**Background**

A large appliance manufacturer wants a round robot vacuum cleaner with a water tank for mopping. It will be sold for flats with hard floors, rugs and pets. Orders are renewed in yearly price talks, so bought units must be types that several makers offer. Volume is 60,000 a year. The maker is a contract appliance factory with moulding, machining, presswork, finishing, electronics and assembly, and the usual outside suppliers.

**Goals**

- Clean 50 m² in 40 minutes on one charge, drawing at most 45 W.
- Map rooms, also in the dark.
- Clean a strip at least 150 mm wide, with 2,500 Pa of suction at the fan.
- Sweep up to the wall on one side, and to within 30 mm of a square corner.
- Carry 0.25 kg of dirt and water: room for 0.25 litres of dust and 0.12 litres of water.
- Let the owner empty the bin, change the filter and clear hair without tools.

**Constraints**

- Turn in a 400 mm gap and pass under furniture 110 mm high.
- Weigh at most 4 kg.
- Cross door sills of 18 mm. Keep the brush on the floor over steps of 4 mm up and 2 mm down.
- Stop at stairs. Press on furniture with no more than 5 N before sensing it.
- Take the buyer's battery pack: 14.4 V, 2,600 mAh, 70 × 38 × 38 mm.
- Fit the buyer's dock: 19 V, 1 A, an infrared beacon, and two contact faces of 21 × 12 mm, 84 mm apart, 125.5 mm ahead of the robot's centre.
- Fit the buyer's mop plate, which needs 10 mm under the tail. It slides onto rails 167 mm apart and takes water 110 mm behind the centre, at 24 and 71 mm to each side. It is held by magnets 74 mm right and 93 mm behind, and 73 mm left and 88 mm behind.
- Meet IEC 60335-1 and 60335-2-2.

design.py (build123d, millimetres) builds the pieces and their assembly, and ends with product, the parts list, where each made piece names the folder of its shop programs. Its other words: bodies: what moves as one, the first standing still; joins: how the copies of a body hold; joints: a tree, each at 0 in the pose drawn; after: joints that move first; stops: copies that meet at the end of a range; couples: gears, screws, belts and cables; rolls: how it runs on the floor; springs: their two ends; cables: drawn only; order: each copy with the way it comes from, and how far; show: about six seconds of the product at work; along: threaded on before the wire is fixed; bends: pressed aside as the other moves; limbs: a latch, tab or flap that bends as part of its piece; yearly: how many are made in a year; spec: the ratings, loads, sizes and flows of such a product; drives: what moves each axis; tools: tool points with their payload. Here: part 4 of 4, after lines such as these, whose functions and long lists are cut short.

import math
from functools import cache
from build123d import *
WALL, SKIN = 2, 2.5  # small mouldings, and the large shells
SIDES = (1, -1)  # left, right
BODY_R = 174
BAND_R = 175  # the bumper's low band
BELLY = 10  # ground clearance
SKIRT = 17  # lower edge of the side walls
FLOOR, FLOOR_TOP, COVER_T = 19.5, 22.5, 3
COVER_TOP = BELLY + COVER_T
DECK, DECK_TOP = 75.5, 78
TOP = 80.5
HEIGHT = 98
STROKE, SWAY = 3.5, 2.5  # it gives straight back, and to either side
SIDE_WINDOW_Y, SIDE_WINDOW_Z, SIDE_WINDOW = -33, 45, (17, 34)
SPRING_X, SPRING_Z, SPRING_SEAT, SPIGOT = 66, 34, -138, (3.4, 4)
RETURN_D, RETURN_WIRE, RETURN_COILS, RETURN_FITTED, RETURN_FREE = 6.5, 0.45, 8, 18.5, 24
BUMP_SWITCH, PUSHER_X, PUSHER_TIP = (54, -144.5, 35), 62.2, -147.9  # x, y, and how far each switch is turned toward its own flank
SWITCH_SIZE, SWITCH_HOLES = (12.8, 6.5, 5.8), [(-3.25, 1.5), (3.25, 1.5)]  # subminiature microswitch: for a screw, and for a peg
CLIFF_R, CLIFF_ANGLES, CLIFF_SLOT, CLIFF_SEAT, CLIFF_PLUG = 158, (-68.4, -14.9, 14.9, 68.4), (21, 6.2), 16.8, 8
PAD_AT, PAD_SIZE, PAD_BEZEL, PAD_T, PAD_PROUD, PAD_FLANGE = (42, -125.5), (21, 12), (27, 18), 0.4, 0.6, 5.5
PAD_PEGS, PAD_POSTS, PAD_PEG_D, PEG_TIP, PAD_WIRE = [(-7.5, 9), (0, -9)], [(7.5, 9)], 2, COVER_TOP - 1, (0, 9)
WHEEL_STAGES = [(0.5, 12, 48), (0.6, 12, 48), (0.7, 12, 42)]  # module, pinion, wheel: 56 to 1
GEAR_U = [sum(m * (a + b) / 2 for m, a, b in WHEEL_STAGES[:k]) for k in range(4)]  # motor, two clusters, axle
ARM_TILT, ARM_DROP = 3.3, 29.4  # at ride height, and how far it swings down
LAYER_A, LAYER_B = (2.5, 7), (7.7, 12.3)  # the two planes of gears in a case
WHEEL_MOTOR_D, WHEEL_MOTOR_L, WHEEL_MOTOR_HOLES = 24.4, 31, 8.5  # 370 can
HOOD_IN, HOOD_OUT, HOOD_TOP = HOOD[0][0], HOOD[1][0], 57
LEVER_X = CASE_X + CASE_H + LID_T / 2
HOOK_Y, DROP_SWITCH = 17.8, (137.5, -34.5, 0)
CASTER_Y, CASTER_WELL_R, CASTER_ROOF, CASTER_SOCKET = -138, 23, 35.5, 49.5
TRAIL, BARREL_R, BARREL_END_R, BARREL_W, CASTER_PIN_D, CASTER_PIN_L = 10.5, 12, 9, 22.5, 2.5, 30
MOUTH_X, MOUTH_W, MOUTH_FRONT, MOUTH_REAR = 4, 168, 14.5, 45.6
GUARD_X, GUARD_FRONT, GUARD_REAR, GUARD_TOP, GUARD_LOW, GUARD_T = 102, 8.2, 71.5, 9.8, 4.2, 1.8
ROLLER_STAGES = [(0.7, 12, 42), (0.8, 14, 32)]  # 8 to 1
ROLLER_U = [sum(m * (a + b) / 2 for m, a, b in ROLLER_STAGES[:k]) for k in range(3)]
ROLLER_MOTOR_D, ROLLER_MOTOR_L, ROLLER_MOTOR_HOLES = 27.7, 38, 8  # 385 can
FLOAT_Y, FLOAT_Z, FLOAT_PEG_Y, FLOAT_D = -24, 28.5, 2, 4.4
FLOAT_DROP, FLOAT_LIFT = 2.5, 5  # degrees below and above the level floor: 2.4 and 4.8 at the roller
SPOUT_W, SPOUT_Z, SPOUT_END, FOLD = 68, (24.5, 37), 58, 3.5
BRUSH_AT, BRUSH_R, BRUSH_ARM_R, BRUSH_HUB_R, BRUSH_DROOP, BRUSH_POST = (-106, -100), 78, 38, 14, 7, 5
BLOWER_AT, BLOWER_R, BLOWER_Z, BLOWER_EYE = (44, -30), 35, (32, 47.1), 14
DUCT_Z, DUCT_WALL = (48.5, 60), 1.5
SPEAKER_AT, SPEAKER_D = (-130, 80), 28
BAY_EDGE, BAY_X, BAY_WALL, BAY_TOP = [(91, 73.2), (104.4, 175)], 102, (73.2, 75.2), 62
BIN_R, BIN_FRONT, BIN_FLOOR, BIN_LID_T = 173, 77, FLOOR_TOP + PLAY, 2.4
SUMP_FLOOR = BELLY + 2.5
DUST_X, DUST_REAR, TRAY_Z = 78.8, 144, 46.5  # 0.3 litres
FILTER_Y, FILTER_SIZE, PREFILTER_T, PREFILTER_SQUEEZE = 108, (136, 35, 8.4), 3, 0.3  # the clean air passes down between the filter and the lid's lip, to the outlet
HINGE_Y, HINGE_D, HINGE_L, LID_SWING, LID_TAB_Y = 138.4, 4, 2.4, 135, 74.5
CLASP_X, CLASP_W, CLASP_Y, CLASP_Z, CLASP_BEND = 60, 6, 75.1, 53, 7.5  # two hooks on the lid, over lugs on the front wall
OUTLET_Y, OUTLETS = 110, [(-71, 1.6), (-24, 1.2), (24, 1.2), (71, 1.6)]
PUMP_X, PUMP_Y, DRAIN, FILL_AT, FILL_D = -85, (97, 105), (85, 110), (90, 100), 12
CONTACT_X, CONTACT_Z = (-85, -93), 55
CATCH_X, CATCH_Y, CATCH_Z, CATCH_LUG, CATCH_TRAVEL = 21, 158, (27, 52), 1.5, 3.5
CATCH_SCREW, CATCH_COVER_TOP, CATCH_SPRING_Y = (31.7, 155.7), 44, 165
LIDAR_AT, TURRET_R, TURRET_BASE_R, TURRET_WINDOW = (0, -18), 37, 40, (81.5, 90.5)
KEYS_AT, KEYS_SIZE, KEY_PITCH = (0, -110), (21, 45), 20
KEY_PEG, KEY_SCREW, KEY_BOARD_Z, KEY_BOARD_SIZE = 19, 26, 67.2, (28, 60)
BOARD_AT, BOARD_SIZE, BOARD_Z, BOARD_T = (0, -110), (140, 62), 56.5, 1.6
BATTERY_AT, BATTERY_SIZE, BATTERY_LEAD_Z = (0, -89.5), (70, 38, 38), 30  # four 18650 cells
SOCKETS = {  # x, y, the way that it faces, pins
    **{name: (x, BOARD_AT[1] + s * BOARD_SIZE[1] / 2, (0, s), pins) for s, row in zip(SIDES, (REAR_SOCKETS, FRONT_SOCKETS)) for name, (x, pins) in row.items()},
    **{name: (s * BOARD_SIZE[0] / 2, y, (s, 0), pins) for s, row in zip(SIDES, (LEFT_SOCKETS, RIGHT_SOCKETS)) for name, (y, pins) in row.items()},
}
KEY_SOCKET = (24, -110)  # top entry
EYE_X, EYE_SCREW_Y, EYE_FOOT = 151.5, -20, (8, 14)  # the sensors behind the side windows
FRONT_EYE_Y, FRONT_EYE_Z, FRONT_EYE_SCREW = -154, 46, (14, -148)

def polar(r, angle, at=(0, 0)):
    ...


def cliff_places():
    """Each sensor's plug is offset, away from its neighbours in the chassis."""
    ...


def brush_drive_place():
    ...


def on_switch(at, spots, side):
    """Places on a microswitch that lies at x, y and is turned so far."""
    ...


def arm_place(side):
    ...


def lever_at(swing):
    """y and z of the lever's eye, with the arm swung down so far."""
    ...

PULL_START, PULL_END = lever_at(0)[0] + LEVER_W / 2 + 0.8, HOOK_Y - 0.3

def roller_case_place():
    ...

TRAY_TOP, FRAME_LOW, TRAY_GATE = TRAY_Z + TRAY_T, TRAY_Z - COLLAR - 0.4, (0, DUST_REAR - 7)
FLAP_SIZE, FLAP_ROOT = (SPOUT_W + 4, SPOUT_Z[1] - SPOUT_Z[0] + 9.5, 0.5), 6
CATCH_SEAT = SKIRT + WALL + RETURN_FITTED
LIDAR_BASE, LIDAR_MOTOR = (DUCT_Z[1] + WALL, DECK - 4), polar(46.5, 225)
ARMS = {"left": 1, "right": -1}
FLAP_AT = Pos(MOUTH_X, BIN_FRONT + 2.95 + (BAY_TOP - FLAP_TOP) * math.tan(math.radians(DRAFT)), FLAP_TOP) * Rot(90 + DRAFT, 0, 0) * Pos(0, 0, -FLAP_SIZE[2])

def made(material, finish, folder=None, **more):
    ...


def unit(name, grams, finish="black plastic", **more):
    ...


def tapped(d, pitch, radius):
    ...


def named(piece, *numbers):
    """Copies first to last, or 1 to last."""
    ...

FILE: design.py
def put(what, way, travel, **more):
    return {"put": what if isinstance(what, list) else [what], "from": list(way), "travel": travel, **more}


def first(*what):
    return {"put": list(what)}


def spot(place):
    return [round(v, 3) for v in place.position]


def hinge(name, on, at, axis=(1, 0, 0), **more):
    return {"name": name, "type": "hinge", "on": on, "moves": name, "at": list(at), "axis": list(axis), **more}


def mesh(follows, drive, stage, between):
    return {"follows": follows, "drive": drive, "ratio": -stage[2] / stage[1], "between": between}


GREY, BLACK, GLOSS, SMOKED, DARK_RUBBER = "#2b3030 plastic", "#17181a plastic", "#26272a plastic", "#20212b plastic", "#232323 rubber"
ABOVE, BELOW, FRONT, REAR, LEFT, RIGHT = (0, 0, 1), (0, 0, -1), (0, -1, 0), (0, 1, 0), (1, 0, 0), (-1, 0, 0)
WHEEL_MOTOR = "DC motor 370, 12 V 5200 rpm 3 W, with knurled shaft and Hall encoder"
ROLLER_MOTOR = "DC motor 385, 12 V 9600 rpm 8 W, with knurled shaft"
BRUSH_MOTOR = "geared DC motor 40:1 for a side brush, 12 V 180 rpm 1.5 W"
BLOWER = "brushless fan motor with centrifugal blower and driver, 14.4 V 25 W 3000 Pa"
LIDAR = "lidar unit 360 degrees, 5 V 1.5 W, with belt drive and motor"
SWITCH = "subminiature microswitch with lever, 30 V 0.1 A"

pieces = {
    "Chassis": made("ABS", BLACK), "Bottom cover": made("ABS", GREY), "Top frame": made("ABS", GLOSS), "Top panel": made("PC", "#303235 plastic"),
    "Turret": made("ABS", "#3a3b3e plastic"), "Key bezel": made("ABS", "chrome"), "Key cap": made("PC", GLOSS),
    "Rating label": made("PET", "#1f1f20 plastic"), "Warranty seal": made("PET", "white plastic"), "Charging pad": made("brass C260", "nickel"),
    "Bumper": made("ABS", GLOSS), "Bumper strip": made("ABS", BLACK),
    "Front window": made("PC", "#0b0b0e plastic"), "Left window": made("PC", "#0b0b0e plastic"), "Right window": made("PC", "#0b0b0e plastic"),
    "Bumper spring": made("stainless steel 304", "stainless steel", "return_spring"), "Latch spring": made("stainless steel 304", "stainless steel", "return_spring"),
    "Left wheel housing": made("ABS", BLACK), "Right wheel housing": made("ABS", BLACK), "Suspension spring": made("spring steel", "zinc steel"),
    "Gear case": made("PA6-GF30", BLACK), "Left gear lid": made("PA6-GF30", BLACK), "Right gear lid": made("PA6-GF30", BLACK),
    "Motor pinion": made("acetal (POM)", "white plastic"), "First gear": made("PA6", "#e6dfc8 plastic"), "Second gear": made("acetal (POM)", "white plastic"), "Axle gear": made("PA6", "#e6dfc8 plastic"),
    "Axle": made("stainless steel 304", "stainless steel"), "Hub": made("ABS", BLACK), "Tyre": made("TPE", DARK_RUBBER),
    "Caster fork": made("acetal (POM)", BLACK), "Caster stem": made("stainless steel 304", "stainless steel"), "Caster roller": made("PA6", "#242424 plastic"),
    "Brush housing": made("ABS", BLACK), "Throat": made("silicone", DARK_RUBBER), "Roller gear case": made("PA6-GF30", BLACK), "Roller gear lid": made("PA6-GF30", BLACK),
    "Roller pinion": made("acetal (POM)", "white plastic"), "Roller cluster gear": made("PA6", "#e6dfc8 plastic"), "Roller gear": made("acetal (POM)", "white plastic"),
    "Roller shaft": made("stainless steel 304", "stainless steel"), "Drive dog": made("acetal (POM)", "white plastic"),
    "Roller tube": made("ABS", BLACK), "Roller vanes": made("TPE", "#101010 rubber"), "Roller drive end": made("ABS", BLACK), "Roller idle end": made("ABS", BLACK), "Roller cap": made("acetal (POM)", BLACK),
    "Guard": made("ABS", BLACK), "Guard wire": made("stainless steel 304", "stainless steel"), "Guard lip": made("rubber EPDM", "#151515 rubber"), "Felt pad": made("felt", "#57534f felt"),
    "Side brush": made("TPU", "#18181a rubber"),
    "Blower mount": made("rubber EPDM", DARK_RUBBER), "Blower gasket": made("foam", "dark grey foam"), "Air duct": made("ABS", "#b9bcc0 plastic"), "Duct lid": made("ABS", "#b9bcc0 plastic"), "Exhaust foam": made("foam", "black foam"),
    "Bin body": made("PC", SMOKED), "Tank floor": made("PC", SMOKED), "Tank top": made("PC", SMOKED), "Bin lid": made("PC", SMOKED), "Lid seal": made("foam", "dark grey foam"), "Fill plug": made("silicone", "#2f8fd0 rubber"),
    "Filter tray": made("PC", SMOKED), "Filter frame": made("TPE", "#8a8f96 rubber"), "Foam filter": made("foam", "black foam"), "Inlet flap": made("rubber EPDM", DARK_RUBBER), "Outlet gasket": made("foam", "dark grey foam"),
    "Bin contact": made("brass C260", "nickel"), "Bin latch": made("acetal (POM)", BLACK), "Latch cover": made("ABS", BLACK),
    "Battery pad": made("foam", "dark grey foam"), "Main board": made("FR4", "green"), "Key board": made("FR4", "green"),
    **{f"{use} screw": {"bought": "TAPPING 2.9x9.5", "finish": "blackened steel"} for use in ("Cover", "Frame", "Housing", "Gearmotor", "Duct", "Board", "Lidar", "Sensor")},
    **{f"{use} screw": {"bought": "TAPPING 2.2x9.5"} for use in ("Gear lid", "Roller drive")},
    "Strip screw": {"bought": "TAPPING 2.2x6.5", "finish": "blackened steel"}, "Key board screw": {"bought": "TAPPING 2.2x6.5"}, "Bin screw": {"bought": "TAPPING 2.2x6.5", "finish": "stainless steel"},
    "Switch screw": {"bought": "TAPPING 1.6x9"}, "Blower screw": {"bought": "TAPPING 2.9x13", "finish": "blackened steel"},
    "Blower eyelet": unit("flanged spacer eyelet 3.1 x 4.4 x 4.6", 0.5, "brass", material="brass C260"), "Tank pin": {"bought": "ISO2338 2x6", "finish": "stainless steel"},
    # The motors' screws carry a locking patch
    "Wheel motor screw": {"bought": "ISO7045 M3x5"}, "Roller motor screw": {"bought": "ISO7045 M2.5x5"},
    "Gear pin": {"bought": "ISO2338 2x14"}, "Caster pin": unit("axle pin 2.5 x 30", 1.2, "stainless steel", material="stainless steel 304"), "Roller pin": {"bought": "ISO2338 3x12"}, "Caster ring": unit("O-ring 3 x 1.5", 0.03, DARK_RUBBER, material="rubber EPDM"), "Wheel clip": {"bought": "DIN6799 3.2"},
    "Roller bearing inner": {"bought": "BEARING 683"}, "Roller bearing outer": {"bought": "BEARING 683"}, "Mop magnet": {"bought": "MAGNET 6x3"},
    "Bush": unit("sintered bronze bush 5 x 8 x 4, oil-filled", 0.8, "bronze", material="sintered bronze"),
    "Wheel motor": unit(WHEEL_MOTOR, 62, "zinc steel", threads=tapped(3, 0.5, WHEEL_MOTOR_HOLES)), "Wheel motor shaft": unit(WHEEL_MOTOR, 2.5, "steel"),
    "Roller motor": unit(ROLLER_MOTOR, 80, "zinc steel", threads=tapped(2.5, 0.45, ROLLER_MOTOR_HOLES)), "Roller motor shaft": unit(ROLLER_MOTOR, 1.6, "steel"),
    "Brush gearmotor": unit(BRUSH_MOTOR, 66, "#c9c9c2 plastic"), "Brush post": unit(BRUSH_MOTOR, 6, "white plastic"),
    "Blower": unit(BLOWER, 115, "#e4e4e8 plastic"), "Impeller": unit(BLOWER, 40, "#e4e4e8 plastic"),
    "Lidar base": unit(LIDAR, 110), "Lidar head": unit(LIDAR, 55),
    "Microswitch": unit(SWITCH, 0.8), "Switch blade": unit(SWITCH, 0.1, "stainless steel", material="stainless spring steel 301", flexible=True),
    "Bristle row": unit("nylon bristle strip 10.4 x 1.8 with T-foot", 2, "#3a3a38 plastic", material="PA6"), "Bristle tuft": unit("nylon bristle bundle 47 long", 0.3, "#a5a29c plastic", material="PA6"),
    "Pleated filter": unit("pleated E11 air filter 136 x 35 x 8.4", 14, "white plastic"),
    "Pump": unit("micro diaphragm water pump 5 V 0.5 W, 5 mL/min", 16, "white plastic"), "Contact block": unit("two-pin spring contact connector 12 V 2 A", 2),
    "Battery": unit("lithium-ion battery pack 4S 18650, 14.4 V 2600 mAh 10 A, with protection board, thermistor and socket", 200, "#2f6fc0 plastic"),
    "Cliff sensor": unit("infrared cliff sensor module 3.3 V", 3, "#08080a plastic"), "Wall sensor": unit("time-of-flight wall sensor module 3.3 V", 6),
    "Side receiver": unit("infrared remote receiver module 3.3 V", 5), "Dock receiver": unit("infrared dock receiver module 3.3 V", 6), "Speaker": unit("speaker 28 mm, 8 ohm 1 W", 9),
}
for name, piece in pieces.items():
    if "folder" in piece:
        piece["folder"] = piece["folder"] or name.lower().replace(" ", "_")

bodies = {
    "frame": ["Chassis-1"],
    "bumper": ["Bumper-1", "Bumper strip-1", *named("Strip screw", 7), "Front window-1", "Left window-1", "Right window-1"],
    "caster swivel": ["Caster fork-1", "Caster stem-1", "Caster ring-1", "Caster pin-1"],
    "caster roller": ["Caster roller-1"],
    "brush float": ["Brush housing-1", "Roller gear case-1", "Roller gear lid-1", *named("Roller drive screw", 5), "Roller motor-1", *named("Roller motor screw", 2), "Gear pin-5", "Bush-5",
                    "Roller bearing outer-1", "Roller cap-1", "Guard-1", *named("Guard wire", 2), "Guard lip-1", *named("Felt pad", 2)],
    "roller": ["Roller gear-1", "Roller shaft-1", "Drive dog-1", "Roller tube-1", "Roller vanes-1", *named("Bristle row", 2), "Roller drive end-1", "Roller idle end-1", "Roller pin-1", "Roller bearing inner-1"],
    "roller cluster": ["Roller cluster gear-1"],
    "roller rotor": ["Roller motor shaft-1", "Roller pinion-1"],
    "side brush": ["Brush post-1", "Side brush-1", *named("Bristle tuft", 3)],
    "fan": ["Impeller-1"],
    "lidar": ["Lidar head-1"],
    "bin": ["Bin body-1", "Tank floor-1", "Tank top-1", *named("Bin screw", 4), *named("Mop magnet", 2), *named("Tank pin", 2), "Fill plug-1", "Filter tray-1", "Inlet flap-1", "Outlet gasket-1",
            "Pump-1", *named("Bin contact", 2), "Latch cover-1", "Latch spring-1"],
    "bin lid": ["Bin lid-1", "Lid seal-1"],
    "bin latch": ["Bin latch-1"],
    "filter": ["Filter frame-1", "Foam filter-1", "Pleated filter-1"],
}
BIN_OUT = {"bin latch": CATCH_TRAVEL, "bin": 100}
HOOKS_OPEN = {f"{side} hook": CLASP_BEND for side in ARMS}
LID_FREE = {**BIN_OUT, **HOOKS_OPEN}
joints = [
    # The bumper floats in its V-shaped slots: a hit on a flank moves it 2.3 across and 1.9 back, and closes that side's switch alone; a hit
    # from ahead closes both. The joint is its straight stroke
    {"name": "bumper", "type": "slide", "on": "frame", "moves": "bumper", "at": [0, -BODY_R, SPRING_Z], "axis": list(REAR), "range": [0, STROKE]},
    hinge("caster swivel", "frame", (0, CASTER_Y, CASTER_ROOF), ABOVE),
    hinge("caster roller", "caster swivel", (0, CASTER_Y + TRAIL, BARREL_R)),
    hinge("brush float", "frame", (0, FLOAT_Y, FLOAT_Z), range=[-FLOAT_DROP, FLOAT_LIFT], holds_by="load", lifted=True),
    *(hinge(name, "brush float", spot(roller_case_place() * Pos(u, 0, LAYER_A[1]))) for name, u in zip(("roller rotor", "roller cluster", "roller"), ROLLER_U)),
    hinge("side brush", "frame", (*BRUSH_AT, FLOOR), ABOVE),
    hinge("fan", "frame", (*BLOWER_AT, BLOWER_Z[0]), ABOVE),
    hinge("lidar", "frame", (*LIDAR_AT, LIDAR_BASE[1]), ABOVE),
    {"name": "bin", "type": "slide", "on": "frame", "moves": "bin", "at": [0, BIN_FRONT, BIN_FLOOR], "axis": list(REAR), "range": [0, 100], "comes_out": True, "after": {"bin latch": CATCH_TRAVEL}, "holds_by": ["Bin latch-1", "Top frame-1"]},
    {"name": "bin latch", "type": "slide", "on": "bin", "moves": "bin latch", "at": [0, CATCH_SPRING_Y, CATCH_Z[1]], "axis": list(BELOW), "range": [0, CATCH_TRAVEL]},
    hinge("bin lid", "bin", (0, HINGE_Y, BAY_TOP), RIGHT, range=[0, LID_SWING], after=LID_FREE, holds_by=["Bin lid-1", "Bin body-1"]),
    {"name": "filter", "type": "slide", "on": "bin", "moves": "filter", "at": [0, FILTER_Y, TRAY_TOP], "axis": list(ABOVE), "range": [0, 30], "comes_out": True,
     "after": {**LID_FREE, "bin lid": LID_SWING}, "holds_by": ["Filter frame-1", "Filter tray-1"]},
]
stops = [
    {"joint": "bumper", "at": 0, "between": ["Bumper strip-1", "Chassis-1"]},
    {"joint": "bumper", "at": STROKE, "between": ["Bumper-1", "Chassis-1"]},
    {"joint": "brush float", "at": -FLOAT_DROP, "between": ["Brush housing-1", "Chassis-1"]},
    {"joint": "brush float", "at": FLOAT_LIFT, "between": ["Brush housing-1", "Left wheel housing-1"]},
    {"joint": "bin", "at": 0, "between": ["Outlet gasket-1", "Air duct-1"]},
    {"joint": "bin lid", "at": LID_SWING, "between": ["Bin lid-1", "Tank top-1"]},
    {"joint": "filter", "at": 0, "between": ["Filter frame-1", "Filter tray-1"]},
    {"joint": "bin latch", "at": 0, "between": ["Bin latch-1", "Bin body-1"]},
    {"joint": "bin latch", "at": CATCH_TRAVEL, "between": ["Bin latch-1", "Latch cover-1"]},
]
couples = [mesh("roller cluster", "roller", ROLLER_STAGES[1], ["Roller cluster gear-1", "Roller gear-1"]), mesh("roller rotor", "roller cluster", ROLLER_STAGES[0], ["Roller pinion-1", "Roller cluster gear-1"])]
springs = [{"copy": f"Bumper spring-{k}", "from": ["frame", [s * SPRING_X, SPRING_SEAT, SPRING_Z]], "to": ["bumper", [s * SPRING_X, SPRING_SEAT - RETURN_FITTED, SPRING_Z]]} for k, s in enumerate(SIDES, 1)]
springs += [{"copy": "Latch spring-1", "from": ["bin", [0, CATCH_SPRING_Y, SKIRT + WALL]], "to": ["bin latch", [0, CATCH_SPRING_Y, CATCH_SEAT]]}]
drives = [
    {"joint": "roller", "by": ["Roller motor-1", "Roller motor shaft-1"], "rated": 0.05, "peak": 0.15, "speed": 7200},
    {"joint": "side brush", "by": ["Brush gearmotor-1", "Brush post-1"], "rated": 0.03, "peak": 0.12, "speed": 1080},
    {"joint": "fan", "by": ["Blower-1", "Impeller-1"], "rated": 0.01, "peak": 0.02, "speed": 108000},
    {"joint": "lidar", "by": ["Lidar base-1", "Lidar head-1"], "rated": 0.004, "peak": 0.012, "speed": 2160},
]
joins = [
    ["Top panel-1", "Top frame-1", "glue"], ["Key bezel-1", "Top frame-1", "glue"], ["Key cap-1", "Top frame-1", "glue"],
    ["Rating label-1", "Bottom cover-1", "glue"], ["Warranty seal-1", "Bottom cover-1", "glue"],
    *([f"{where} window-1", "Bumper-1", "glue"] for where in ("Front", "Left", "Right")),
    ["Caster stem-1", "Caster fork-1", "press"], ["Caster pin-1", "Caster fork-1", "snap"], ["Caster ring-1", "Caster stem-1", "snap"],
    ["Gear pin-5", "Roller gear case-1", "press"], ["Bush-5", "Roller gear case-1", "press"], ["Roller pinion-1", "Roller motor shaft-1", "press"],
    ["Roller gear-1", "Roller shaft-1", "press"], ["Drive dog-1", "Roller shaft-1", "press"],
    ["Roller tube-1", "Roller vanes-1", "overmould"], *([row, "Roller vanes-1", "snap"] for row in named("Bristle row", 2)), ["Roller drive end-1", "Roller tube-1", "glue"], ["Roller idle end-1", "Roller tube-1", "glue"],
    ["Roller pin-1", "Roller idle end-1", "press"], ["Roller bearing inner-1", "Roller pin-1", "press"], ["Roller bearing outer-1", "Roller cap-1", "press"],
    ["Guard-1", "Brush housing-1", "snap"], *([copy, "Guard-1", "glue"] for copy in (*named("Guard wire", 2), "Guard lip-1", *named("Felt pad", 2))),
    ["Throat-1", "Chassis-1", "press"], ["Side brush-1", "Brush post-1", "snap"], *([tuft, "Side brush-1", "overmould"] for tuft in named("Bristle tuft", 3)),
    ["Duct lid-1", "Air duct-1", "weld"], ["Blower gasket-1", "Blower-1", "glue"], ["Battery pad-1", "Battery-1", "glue"], ["Speaker-1", "Chassis-1", "glue"],
    ["Tank floor-1", "Bin body-1", "weld"], ["Tank top-1", "Bin body-1", "weld"], ["Fill plug-1", "Tank top-1", "press"], ["Pump-1", "Bin body-1", "glue"],
    ["Lid seal-1", "Bin lid-1", "glue"], ["Inlet flap-1", "Bin body-1", "glue"], ["Outlet gasket-1", "Bin body-1", "glue"], *([contact, "Bin body-1", "glue"] for contact in named("Bin contact", 2)),
    ["Filter tray-1", "Bin body-1", "glue"], ["Pleated filter-1", "Filter frame-1", "press"], *([pin, "Tank floor-1", "glue"] for pin in named("Tank pin", 2)),
    *([copy, "Chassis-1", "press"] for copy in named("Cliff sensor", 4) + named("Charging pad", 2)),
]
bends = [["Throat-1", "Brush housing-1"], ["Throat-1", "Bin body-1"], ["Switch blade-1", "Bumper-1"], ["Switch blade-2", "Bumper-1"]]
wheel_modules, wheel_fitting = [], []

for k, (side, s) in enumerate(ARMS.items(), 1):
    arm, wheel, rotor, gear_1, gear_2 = (f"{side} {part}" for part in ("arm", "wheel", "rotor", "first gear", "second gear"))
    lid, hood, case = f"{side.title()} gear lid-1", f"{side.title()} wheel housing-1", f"Gear case-{k}"
    pins, bushes, motor_screws = (named(piece, 2 * k - 1, 2 * k) for piece in ("Gear pin", "Bush", "Wheel motor screw"))
    lid_screws, outboard, inboard = named("Gear lid screw", 3 * k - 2, 3 * k), (s, 0, 0), (-s, 0, 0)
    motor, shaft, pinion_, axle, hub, tyre, clip = (f"{piece}-{k}" for piece in ("Wheel motor", "Wheel motor shaft", "Motor pinion", "Axle", "Hub", "Tyre", "Wheel clip"))
    gears = [f"{piece}-{k}" for piece in ("First gear", "Second gear", "Axle gear")]
    bodies.update({arm: [case, lid, motor, *pins, *bushes, *motor_screws, *lid_screws], wheel: [gears[2], axle, hub, tyre, clip], rotor: [shaft, pinion_], gear_1: gears[:1], gear_2: gears[1:2]})
    joints += [hinge(arm, "frame", spot(arm_place(s)), RIGHT, range=[0, ARM_DROP], lifted=True)]
    joints += [hinge(name, arm, spot(arm_place(s) * Pos(u, 0, LAYER_A[0]))) for name, u in zip((rotor, gear_1, gear_2, wheel), GEAR_U)]
    stops += [{"joint": arm, "at": 0, "between": [case, hood]}, {"joint": arm, "at": ARM_DROP, "between": [lid, hood]}]
    couples += [mesh(gear_2, wheel, WHEEL_STAGES[2], gears[1:]), mesh(gear_1, gear_2, WHEEL_STAGES[1], gears[:2]), mesh(rotor, gear_1, WHEEL_STAGES[0], [pinion_, gears[0]])]
    springs += [{"copy": f"Suspension spring-{k}", "from": ["frame", [s * LEVER_X, PULL_END, lever_at(0)[1]]], "to": [arm, [s * LEVER_X, PULL_START, lever_at(0)[1]]]}]
    drives += [{"joint": wheel, "by": [motor, shaft], "rated": 0.2, "peak": 0.7, "speed": 490}]
    joins += [*([copy, case, "press"] for copy in pins + bushes), [pinion_, shaft, "press"], [gears[2], axle, "press"], [hub, axle, "press"], [clip, axle, "snap"], [hub, tyre, "overmould"]]
    bends += [[f"Switch blade-{k + 2}", lid]]
    wheel_modules += [
        {"group": f"{side} tyre", "steps": [first(hub), put(tyre, outboard, 25)]},
        {"group": f"{side} drive", "steps": [
            first(case), put(bushes[0], outboard, 20), put(bushes[1], inboard, 10), put(pins, outboard, 20), put([motor, shaft], inboard, 40), put(motor_screws, outboard, 20),
            put(pinion_, outboard, 20), put(axle, outboard, 40), put(gears[2], outboard, 20), put(gears[0], outboard, 20), put(gears[1], outboard, 20),
            put(lid, outboard, 15), put(lid_screws, outboard, 15), put(f"@{side} tyre", inboard, 30),
            {"put": [clip], "path": [[0, *polar(6.5, 180 - ARM_TILT)], [-5 * s, 0, 0]]}]}]
    wheel_fitting += [put(hood, ABOVE, 60), put(named("Housing screw", 3 * k - 2, 3 * k), ABOVE, 60), put([f"Microswitch-{k + 2}", f"Switch blade-{k + 2}"], ABOVE, 20), put(f"Switch screw-{k + 2}", ABOVE, 20), put(f"Suspension spring-{k}", ABOVE, 20)]

order = [
    *wheel_modules,
    {"group": "caster roller", "steps": [first("Caster roller-1"), put("Caster pin-1", LEFT, 35)]},
    {"group": "caster", "steps": [first("Caster fork-1"), put("Caster stem-1", ABOVE, 15), put("@caster roller", BELOW, 30)]},
    {"group": "roller drive", "steps": [
        first("Roller gear case-1"), put(["Bush-5", "Gear pin-5"], RIGHT, 20), put(["Roller motor-1", "Roller motor shaft-1"], LEFT, 20), put(named("Roller motor screw", 2), RIGHT, 20),
        put("Roller shaft-1", RIGHT, 30), put("Drive dog-1", LEFT, 15), put("Roller gear-1", RIGHT, 20), put("Roller cluster gear-1", RIGHT, 20), put("Roller pinion-1", RIGHT, 20),
        put("Roller gear lid-1", RIGHT, 15), put(named("Roller drive screw", 3), RIGHT, 15)]},
    {"group": "brush module", "steps": [first("Brush housing-1"), put("@roller drive", RIGHT, 50), put(named("Roller drive screw", 4, 5), RIGHT, 25), put("Throat-1", REAR, 10)]},
    {"group": "duct", "steps": [first("Air duct-1"), put("Duct lid-1", ABOVE, 10)]},
    {"group": "top", "steps": [
        first("Top frame-1"), put("Turret-1", ABOVE, 20), put(["Lidar base-1", "Lidar head-1"], BELOW, 80), put(named("Lidar screw", 4), BELOW, 20),
        put("Key cap-1", BELOW, 20), put("Key board-1", BELOW, 20), put(named("Key board screw", 2), BELOW, 15), put("Key bezel-1", ABOVE, 10), put("Top panel-1", ABOVE, 25)]},
    {"group": "bumper", "steps": [first("Bumper-1"), put("Front window-1", REAR, 15), put("Left window-1", RIGHT, 15), put("Right window-1", LEFT, 15), put(named("Bumper spring", 2), REAR, 30)]},
    {"group": "pack", "steps": [first("Battery-1"), put("Battery pad-1", ABOVE, 5)]},
    {"group": "cover", "steps": [first("Bottom cover-1"), put("Rating label-1", BELOW, 5)]},
    {"group": "roller", "steps": [
        first("Roller tube-1"), put("Roller vanes-1", LEFT, 170), put("Bristle row-1", BELOW, 15), put("Bristle row-2", ABOVE, 15), put("Roller drive end-1", RIGHT, 15), put("Roller idle end-1", LEFT, 15), put("Roller pin-1", LEFT, 15),
        put(["Roller bearing inner-1", "Roller bearing outer-1"], LEFT, 10), put("Roller cap-1", LEFT, 10)]},
    {"group": "guard", "steps": [first("Guard-1"), put(named("Guard wire", 2), BELOW, 10), put(["Guard lip-1", *named("Felt pad", 2)], BELOW, 10)]},
    {"group": "brush", "steps": [first(*named("Bristle tuft", 3)), put("Side brush-1", ABOVE, 15)]},
    {"group": "lid", "steps": [first("Bin lid-1"), put("Lid seal-1", BELOW, 10)]},
    {"group": "filter", "steps": [first("Filter frame-1"), put("Foam filter-1", ABOVE, 20), put("Pleated filter-1", ABOVE, 20)]},
    {"group": "tank floor", "steps": [first("Tank floor-1"), put(named("Tank pin", 2), BELOW, 10)]},
    {"group": "bin", "steps": [
        first("Bin body-1"), put(named("Mop magnet", 2), BELOW, 10), put("@tank floor", BELOW, 10), put(named("Bin screw", 2), BELOW, 10), put(named("Bin contact", 2), FRONT, 10), put("Pump-1", ABOVE, 50),
        {"put": ["Inlet flap-1"], "path": [[0, 6, 0], [0, 0, 45]]}, put("Outlet gasket-1", FRONT, 10), put("Filter tray-1", ABOVE, 25), put("@filter", ABOVE, 25),
        put("@lid", ABOVE, 15), put("Tank top-1", ABOVE, 10), put("Fill plug-1", ABOVE, 10), put("Bin latch-1", BELOW, 60), put("Latch spring-1", BELOW, 25), put("Latch cover-1", BELOW, 35), put(named("Bin screw", 3, 4), BELOW, 10)]},
    first("Chassis-1"),
    # Cliff sensors and pads go on first, so that their leads are plugged in from above while the chassis is open
    put(named("Cliff sensor", 4), BELOW, 20), put(named("Charging pad", 2), BELOW, 15),
    put("@caster", BELOW, 45), put("Caster ring-1", ABOVE, 10),
    put(["Brush gearmotor-1", "Brush post-1"], ABOVE, 60), put(named("Gearmotor screw", 3), ABOVE, 50),
    *(put([f"Microswitch-{k}", f"Switch blade-{k}"], ABOVE, 45) for k in (1, 2)), put(named("Switch screw", 2), ABOVE, 45),
    put(["Wall sensor-1", "Side receiver-1", "Dock receiver-1", "Speaker-1", "Exhaust foam-1"], ABOVE, 45), put(named("Sensor screw", 3), ABOVE, 45),
    put("@left drive", ABOVE, 70), put("@right drive", ABOVE, 70), put("@brush module", ABOVE, 70), put("Contact block-1", ABOVE, 20), *wheel_fitting,
    put(named("Blower mount", 3), ABOVE, 40), put(["Blower-1", "Impeller-1"], ABOVE, 50), put(named("Blower mount", 4, 6), ABOVE, 40), put(named("Blower eyelet", 3), ABOVE, 40),
    put(named("Blower screw", 3), ABOVE, 40), put("Blower gasket-1", ABOVE, 25),
    put("@duct", ABOVE, 45), put(named("Duct screw", 2), ABOVE, 25), put("@bin", REAR, 105),
    put("Main board-1", ABOVE, 15), put(named("Board screw", 4), ABOVE, 20),
    # The top is held 65 above the chassis while the lidar's and the keys' leads are plugged in; the pack is plugged in below its pocket
    put("@top", ABOVE, 65), put(named("Frame screw", 6), BELOW, 65),
    put("@bumper", FRONT, 190), put("Bumper strip-1", BELOW, 20), put(named("Strip screw", 7), BELOW, 15),
    put("@pack", BELOW, 55), put("@cover", BELOW, 25), put(named("Cover screw", 9), BELOW, 25), put("Warranty seal-1", BELOW, 5),
    {"put": ["@roller"], "path": [[3.6, 0, 0], [0, 0, -45]]},
    {"put": ["@guard"], "turn": {"at": [0, GUARD_FRONT + 1.5, GUARD_TOP + 2], "axis": list(RIGHT), "angle": 12}, "path": [[0, 2, 0], [0, 0, -25]]},
    put("@brush", BELOW, 20),
]


WIRE, FINE_WIRE, CORES = 1.2, 1, ("red rubber", "black rubber")  # 24 AWG, and 26 AWG for the PicoBlade plugs
KEY_LOOP = [(32, -104), (46, -101), (78, -97), (92, -106), (78, -116), (52, -126), (34, -122), (23, -112)]


def cable(d, finish, start, heading, way, end, arriving, on="frame", base="frame"):
    """From a plug, through points along the way, to a terminal on a body."""
    points = [start, *way, end]
    step = lambda a, b: (Vector(b) - Vector(a)).normalized()
    headings = [Vector(heading), *(step(a, b) + step(b, c) for a, b, c in zip(points, way, points[2:])), Vector(arriving)]
    through = [[base, [round(v, 2) for v in Vector(p)], [round(v, 2) for v in h.normalized()]] for p, h in zip(points, headings)]
    through[-1][0] = on
    return {"d": d, "finish": finish, "through": through}


def lead(socket, d, way, end, arriving, on="frame", finish="black rubber", pin=0):
    x, y, (dx, dy), _ = SOCKETS[socket]
    return cable(d, finish, (x + pin * abs(dy), y + pin * abs(dx), BOARD_Z + BOARD_T + 2.4), (dx, dy, 0), way, end, arriving, on)


def twin(socket, way, ends, arriving, apart, on="frame", d=WIRE, pitch=1):
    """A red and a black wire side by side, to two terminals."""
    return [lead(socket, d, [Vector(p) + Vector(apart) * s for p in way], end, arriving, on, finish, s * pitch) for s, finish, end in zip(SIDES, CORES, ends)]


def loom(socket, way, end, arriving, apart, on="frame", d=WIRE):
    """The two supply wires, with the signal cores in a sleeve between them, to a plug."""
    ends = [Vector(end) + Vector(apart) * s for s in SIDES]
    return [*twin(socket, way, ends, arriving, apart, on, d, 3), lead(socket, 1.6, way, end, arriving, on, "white rubber")]

# Rails: VBAT 14.4 V, 8 A peak (7.1 A of motors and 0.6 A of logic), from the battery through 18 AWG leads, a 10 A plug and a 10 A fuse.
# A shunt on VBAT measures the total, which the controller holds to 45 W: it slows the fan first, then the roller and wheels.
# VM, the motors' rail, 7.1 A peak, from VBAT through a 45 A switch that the controller opens at the power key.
# Dock, 19 V 1 A, through the two pads and a 2 A fuse to a stand-alone charger (16.8 V, 0.8 A, with precharge, timer and the pack's thermistor).
# VSYS, 0.6 A, through a diode each from the dock and from a latch on VBAT: the power key closes the latch, the controller holds it, and when it
# lets go, all the rails are off. The dock starts the robot whatever is left in the pack.
# 5 V 2 A from a step-down converter on VSYS; 3.3 V 2 A from another on 5 V. PWM holds the three kinds of 12 V motor to their voltage.
# Wheel motors (VM, limited to 1.4 A): an H-bridge each; their encoders (3.3 V) go to timer inputs; six cores a wheel.
# Roller motor and side brush (VM, cut at 2 A and 0.5 A by a shunt each) and pump (5 V, 0.1 A, through the bin's contacts): a low-side switch and two wires each.
# Blower (VM, 1.8 A): its own driver, with PWM and tacho, four cores. Lidar (5 V, 0.3 A): serial port to the mapping computer, and PWM, four cores. Speaker: amplifier, two wires.
# Cliff sensors: analogue inputs, three cores each. Wall sensor: I2C, four cores. Infrared receivers: three and five cores.
# Bumper and wheel-drop switches: inputs with pull-ups, two wires each. Keys and lamp (3.3 V)
cables = [
    # The battery's lead has 55 of slack; the lidar's and the keys' leads are 170 long, and lie in loops
    *loom("battery", [(10, -66, 57), (0, -53, 46.5), (-14, -42, 38), (-30, -44, 36), (-43, -56, 36), (-47, -70, 33), (-49, -81, 31), (-45, -88.5, 30)],
          (-BATTERY_SIZE[0] / 2 - 2, BATTERY_AT[1], BATTERY_LEAD_Z), LEFT, (0, 0, 2.1), d=2),
    *loom("blower", [(23, -66.5, 57.5), (16, -61, 40), (21, -50, 27.5)], (BLOWER_AT[0] - 18, BLOWER_AT[1] - 5, BLOWER_Z[0] - 5), REAR, (1.6, 0, 0)),
    *loom("lidar", [(-3, -65, 58), (1, -46, 55.5), (0, -26, 55.5), (-8, -13, 56.5), (-22, -2, 57), (-37, -4, 58), (-41, -16, 58), (-30, -25, 58.5), (-15, -27, 59), (-8.5, -34, 59.5)],
          (LIDAR_AT[0] - 8, LIDAR_AT[1] - 23, LIDAR_BASE[0] - 2.5), FRONT, (0, 0, 1.5), d=FINE_WIRE),
    *loom("left wheel", [(51, -65, 57), (72, -61, 45)], spot(arm_place(1) * Pos(-9, 0, -WHEEL_MOTOR_L - 7)), LEFT, (0, 0, 1.7), "left arm"),
    *loom("right wheel", [(-37, -67, 58), (-68, -63, 44)], spot(arm_place(-1) * Pos(-9, 0, -WHEEL_MOTOR_L - 7)), RIGHT, (0, 0, -1.7), "right arm"),
    lead("dock receiver", 2, [], (0, FRONT_EYE_Y + 2.4, FRONT_EYE_Z + 13.6), FRONT),
    *twin("roller", [(-15, -64, 55), (-15, -44, 44), (-22, -14, 42)], [spot(roller_case_place() * Pos(s * 10, 0, -ROLLER_MOTOR_L - 4)) for s in SIDES], RIGHT, (0.8, 0, 0), "brush float"),
    *twin("side brush", [(-81, -95, 63.5)], [spot(brush_drive_place() * Pos(20 + s * 8, 0, 34)) for s in SIDES], (-0.4, 0.6, -1), (0, 1.5, 0)),
    *twin("speaker", [(-56, -62, 63), (-70, -20, 66), (-84, 30, 66), (-104, 58, 62), (-120, 68, 46)], [(*polar(SPEAKER_D / 2 - 1.5, -50 + s * 12, SPEAKER_AT), FLOOR_TOP + 5) for s in SIDES], BELOW, (0.8, 0.5, 0), d=FINE_WIRE),
    *twin("pump", [(-43, -70, 62), (-54, -56, 66), (-63, -20, 66), (-76, 30, 62), (-87, 52, 57)], [(x, BAY_WALL[0] - 6, CONTACT_Z) for x in CONTACT_X], REAR, (0.8, 0.3, 0), d=FINE_WIRE),
    *(cable(WIRE, finish, (x, BIN_FRONT + 4.4, CONTACT_Z), REAR, [(PUMP_X - 2.4 + s * 3.5, 92, 59)], (PUMP_X - 2.4 + s * 3, 101, BIN_FLOOR + WALL + 31), (0, 1, -1), "bin", "bin") for s, x, finish in zip(SIDES, CONTACT_X, CORES)),
    *(cable(0.8, finish, (KEY_SOCKET[0], KEY_SOCKET[1] + pin, BOARD_Z + BOARD_T + 4.3), ABOVE, [(x, y, 68.6 + 0.85 * pin) for x, y in KEY_LOOP], (KEY_BOARD_SIZE[0] / 2, KEYS_AT[1] + pin, KEY_BOARD_Z + BOARD_T + 1.5), RIGHT)
      for pin, finish in zip(range(-2, 3), (*CORES, *["white rubber"] * 3))),
]
for (side, s), finish, (side_cliff, front_cliff) in zip(ARMS.items(), CORES, (cliff_places()[:1:-1], cliff_places()[:2])):
    way = lambda *points: [(s * x, y, z) for x, y, z in points]
    terminals = lambda at, z: [(*tag, z + SWITCH_SIZE[2] / 2 + 0.3) for tag in on_switch(at, [(u, SWITCH_SIZE[1] / 2 + 2) for u in (-5, 0)], s)]
    plug = lambda place: spot(place * Pos(CLIFF_PLUG, 0, FLOOR + 5))
    cables += [
        lead(f"{side} pad", WIRE, way((24, -146, 54), (29, -139, 46), (40, -121, 37), (42, -116.5, 24)), (s * PAD_AT[0], PAD_AT[1] + PAD_WIRE[1], COVER_TOP + PAD_T), BELOW, finish=finish),
        lead(f"{side} front cliff", 1.6, way((32, -150, 52)), plug(front_cliff), BELOW),
        lead(f"{side} side cliff", 1.6, way((100, -103, 60), (130, -78, 59.5), (146, -62, 59.5), (149.7, -52, 52)), plug(side_cliff), BELOW),
        lead(f"{side} eye", 1.6, way((100, SOCKETS[f"{side} eye"][1] + 4, 63), (130, -80, 64), (146, -61.5, 64), (151, -45, 65)), (s * EYE_X, SIDE_WINDOW_Y - 2, SIDE_WINDOW_Z + 12), BELOW),
        *twin(f"{side} bump", way((42, -147, 53), (47.5, -143, 40)), terminals(BUMP_SWITCH, FLOOR_TOP)[::-s], BELOW, (0.8, 0, 0)),
        *twin(f"{side} drop", way((68, -64, 63), (104, -42, 63), (124, -31.5, 64)), terminals(DROP_SWITCH, HOOD_TOP)[::s], (s, 0, -1), (0, 0, -0.7 * s)),
    ]

product = {
    "name": "Lidar robot vacuum and mop",
    "yearly": 60000,
    "pieces": pieces, "bodies": bodies, "joins": joins, "joints": joints, "stops": stops, "couples": couples, "springs": springs, "bends": bends, "drives": drives, "cables": cables, "order": order,
    "limbs": [{"name": "keys", "of": "Key cap-1", "box": [[1.5 - KEYS_SIZE[0] / 2, -KEYS_SIZE[1] / 2, KEY_BOARD_Z], [KEYS_SIZE[0] / 2 - 1.5, KEYS_SIZE[1] / 2, TOP + 1]], "at": [*KEYS_AT, DECK - 0.6], "axis": list(LEFT), "range": [-3.1, 3.1]},
              *({"name": f"{side} hook", "of": "Bin lid-1", "box": [[s * CLASP_X - CLASP_W, CLASP_Y - 1, TRAY_Z], [s * CLASP_X + CLASP_W, BIN_FRONT + 1, BAY_TOP - 0.5]],
                 "at": [s * CLASP_X, CLASP_Y + 0.6, BAY_TOP - 0.5], "axis": list(RIGHT), "range": [0, CLASP_BEND], "after": BIN_OUT} for side, s in ARMS.items()),
              {"name": "inlet flap", "of": "Inlet flap-1", "box": [[-FLAP_SIZE[0], -FLAP_SIZE[1] - 1, -1], [FLAP_SIZE[0], -FLAP_ROOT, 2]], "at": spot(FLAP_AT * Pos(0, -FLAP_ROOT)), "axis": list(LEFT), "range": [0, 60]}],
    "rolls": {"along": list(FRONT), "wheels": [["left wheel", "Tyre-1"], ["right wheel", "Tyre-2"], ["caster roller", "Caster roller-1"]]},
    # The payload is the dirt, and 0.15 litres of water; water is carried only with the mop plate on, whose cloth then bears the tail
    "tools": [{"on": "Bin body-1", "at": [0, FILTER_Y, TRAY_Z - 15], "payload_kg": 0.25}],
    "show": [
        {"move": {"lidar": 540, "fan": 1080, "inlet flap": 60}, "seconds": 0.8, "steady": True},
        {"move": {"roll": 260, "lidar": 2160, "fan": 4320, "roller": 1800, "side brush": 1080}, "seconds": 2.2, "steady": True},
        {"move": {"bumper": STROKE, "lidar": 2340}, "seconds": 0.3},
        {"move": {"caster swivel": 180, "lidar": 2520}, "seconds": 0.3},
        {"move": {"roll": 0, "bumper": 0, "lidar": 3600, "fan": 7200, "roller": 3240, "side brush": 1800}, "seconds": 1.6},
        {"move": {"bin latch": CATCH_TRAVEL, "inlet flap": 0}, "seconds": 0.3},
        {"move": {"bin": 100}, "seconds": 0.8},
        {"move": HOOKS_OPEN, "seconds": 0.2},
        {"move": {"bin lid": LID_SWING}, "seconds": 0.5},
        {"move": {"filter": 30}, "seconds": 0.4},
    ],
    "spec": {"size": [2 * BAND_R, 2 * BAND_R, HEIGHT], "grams": 3300, "volts": 14.4, "watts": 45, "flows": [
        {"of": "air", "in": [MOUTH_X, SPOUT_END - 3, sum(SPOUT_Z) / 2], "out": [HOOD_IN, 60, sum(DUCT_Z) / 2], "open": {"inlet flap": 60}, "bore": 6},
        {"of": "water", "in": [*FILL_AT, BAY_TOP - 8], "out": [PUMP_X, PUMP_Y[1], SUMP_FLOOR + 2], "bore": 1},
        {"of": "water", "in": [PUMP_X, PUMP_Y[0], SUMP_FLOOR + 2], "out": [OUTLETS[0][0], OUTLET_Y, BELLY + 0.8], "bore": 1}]},
}
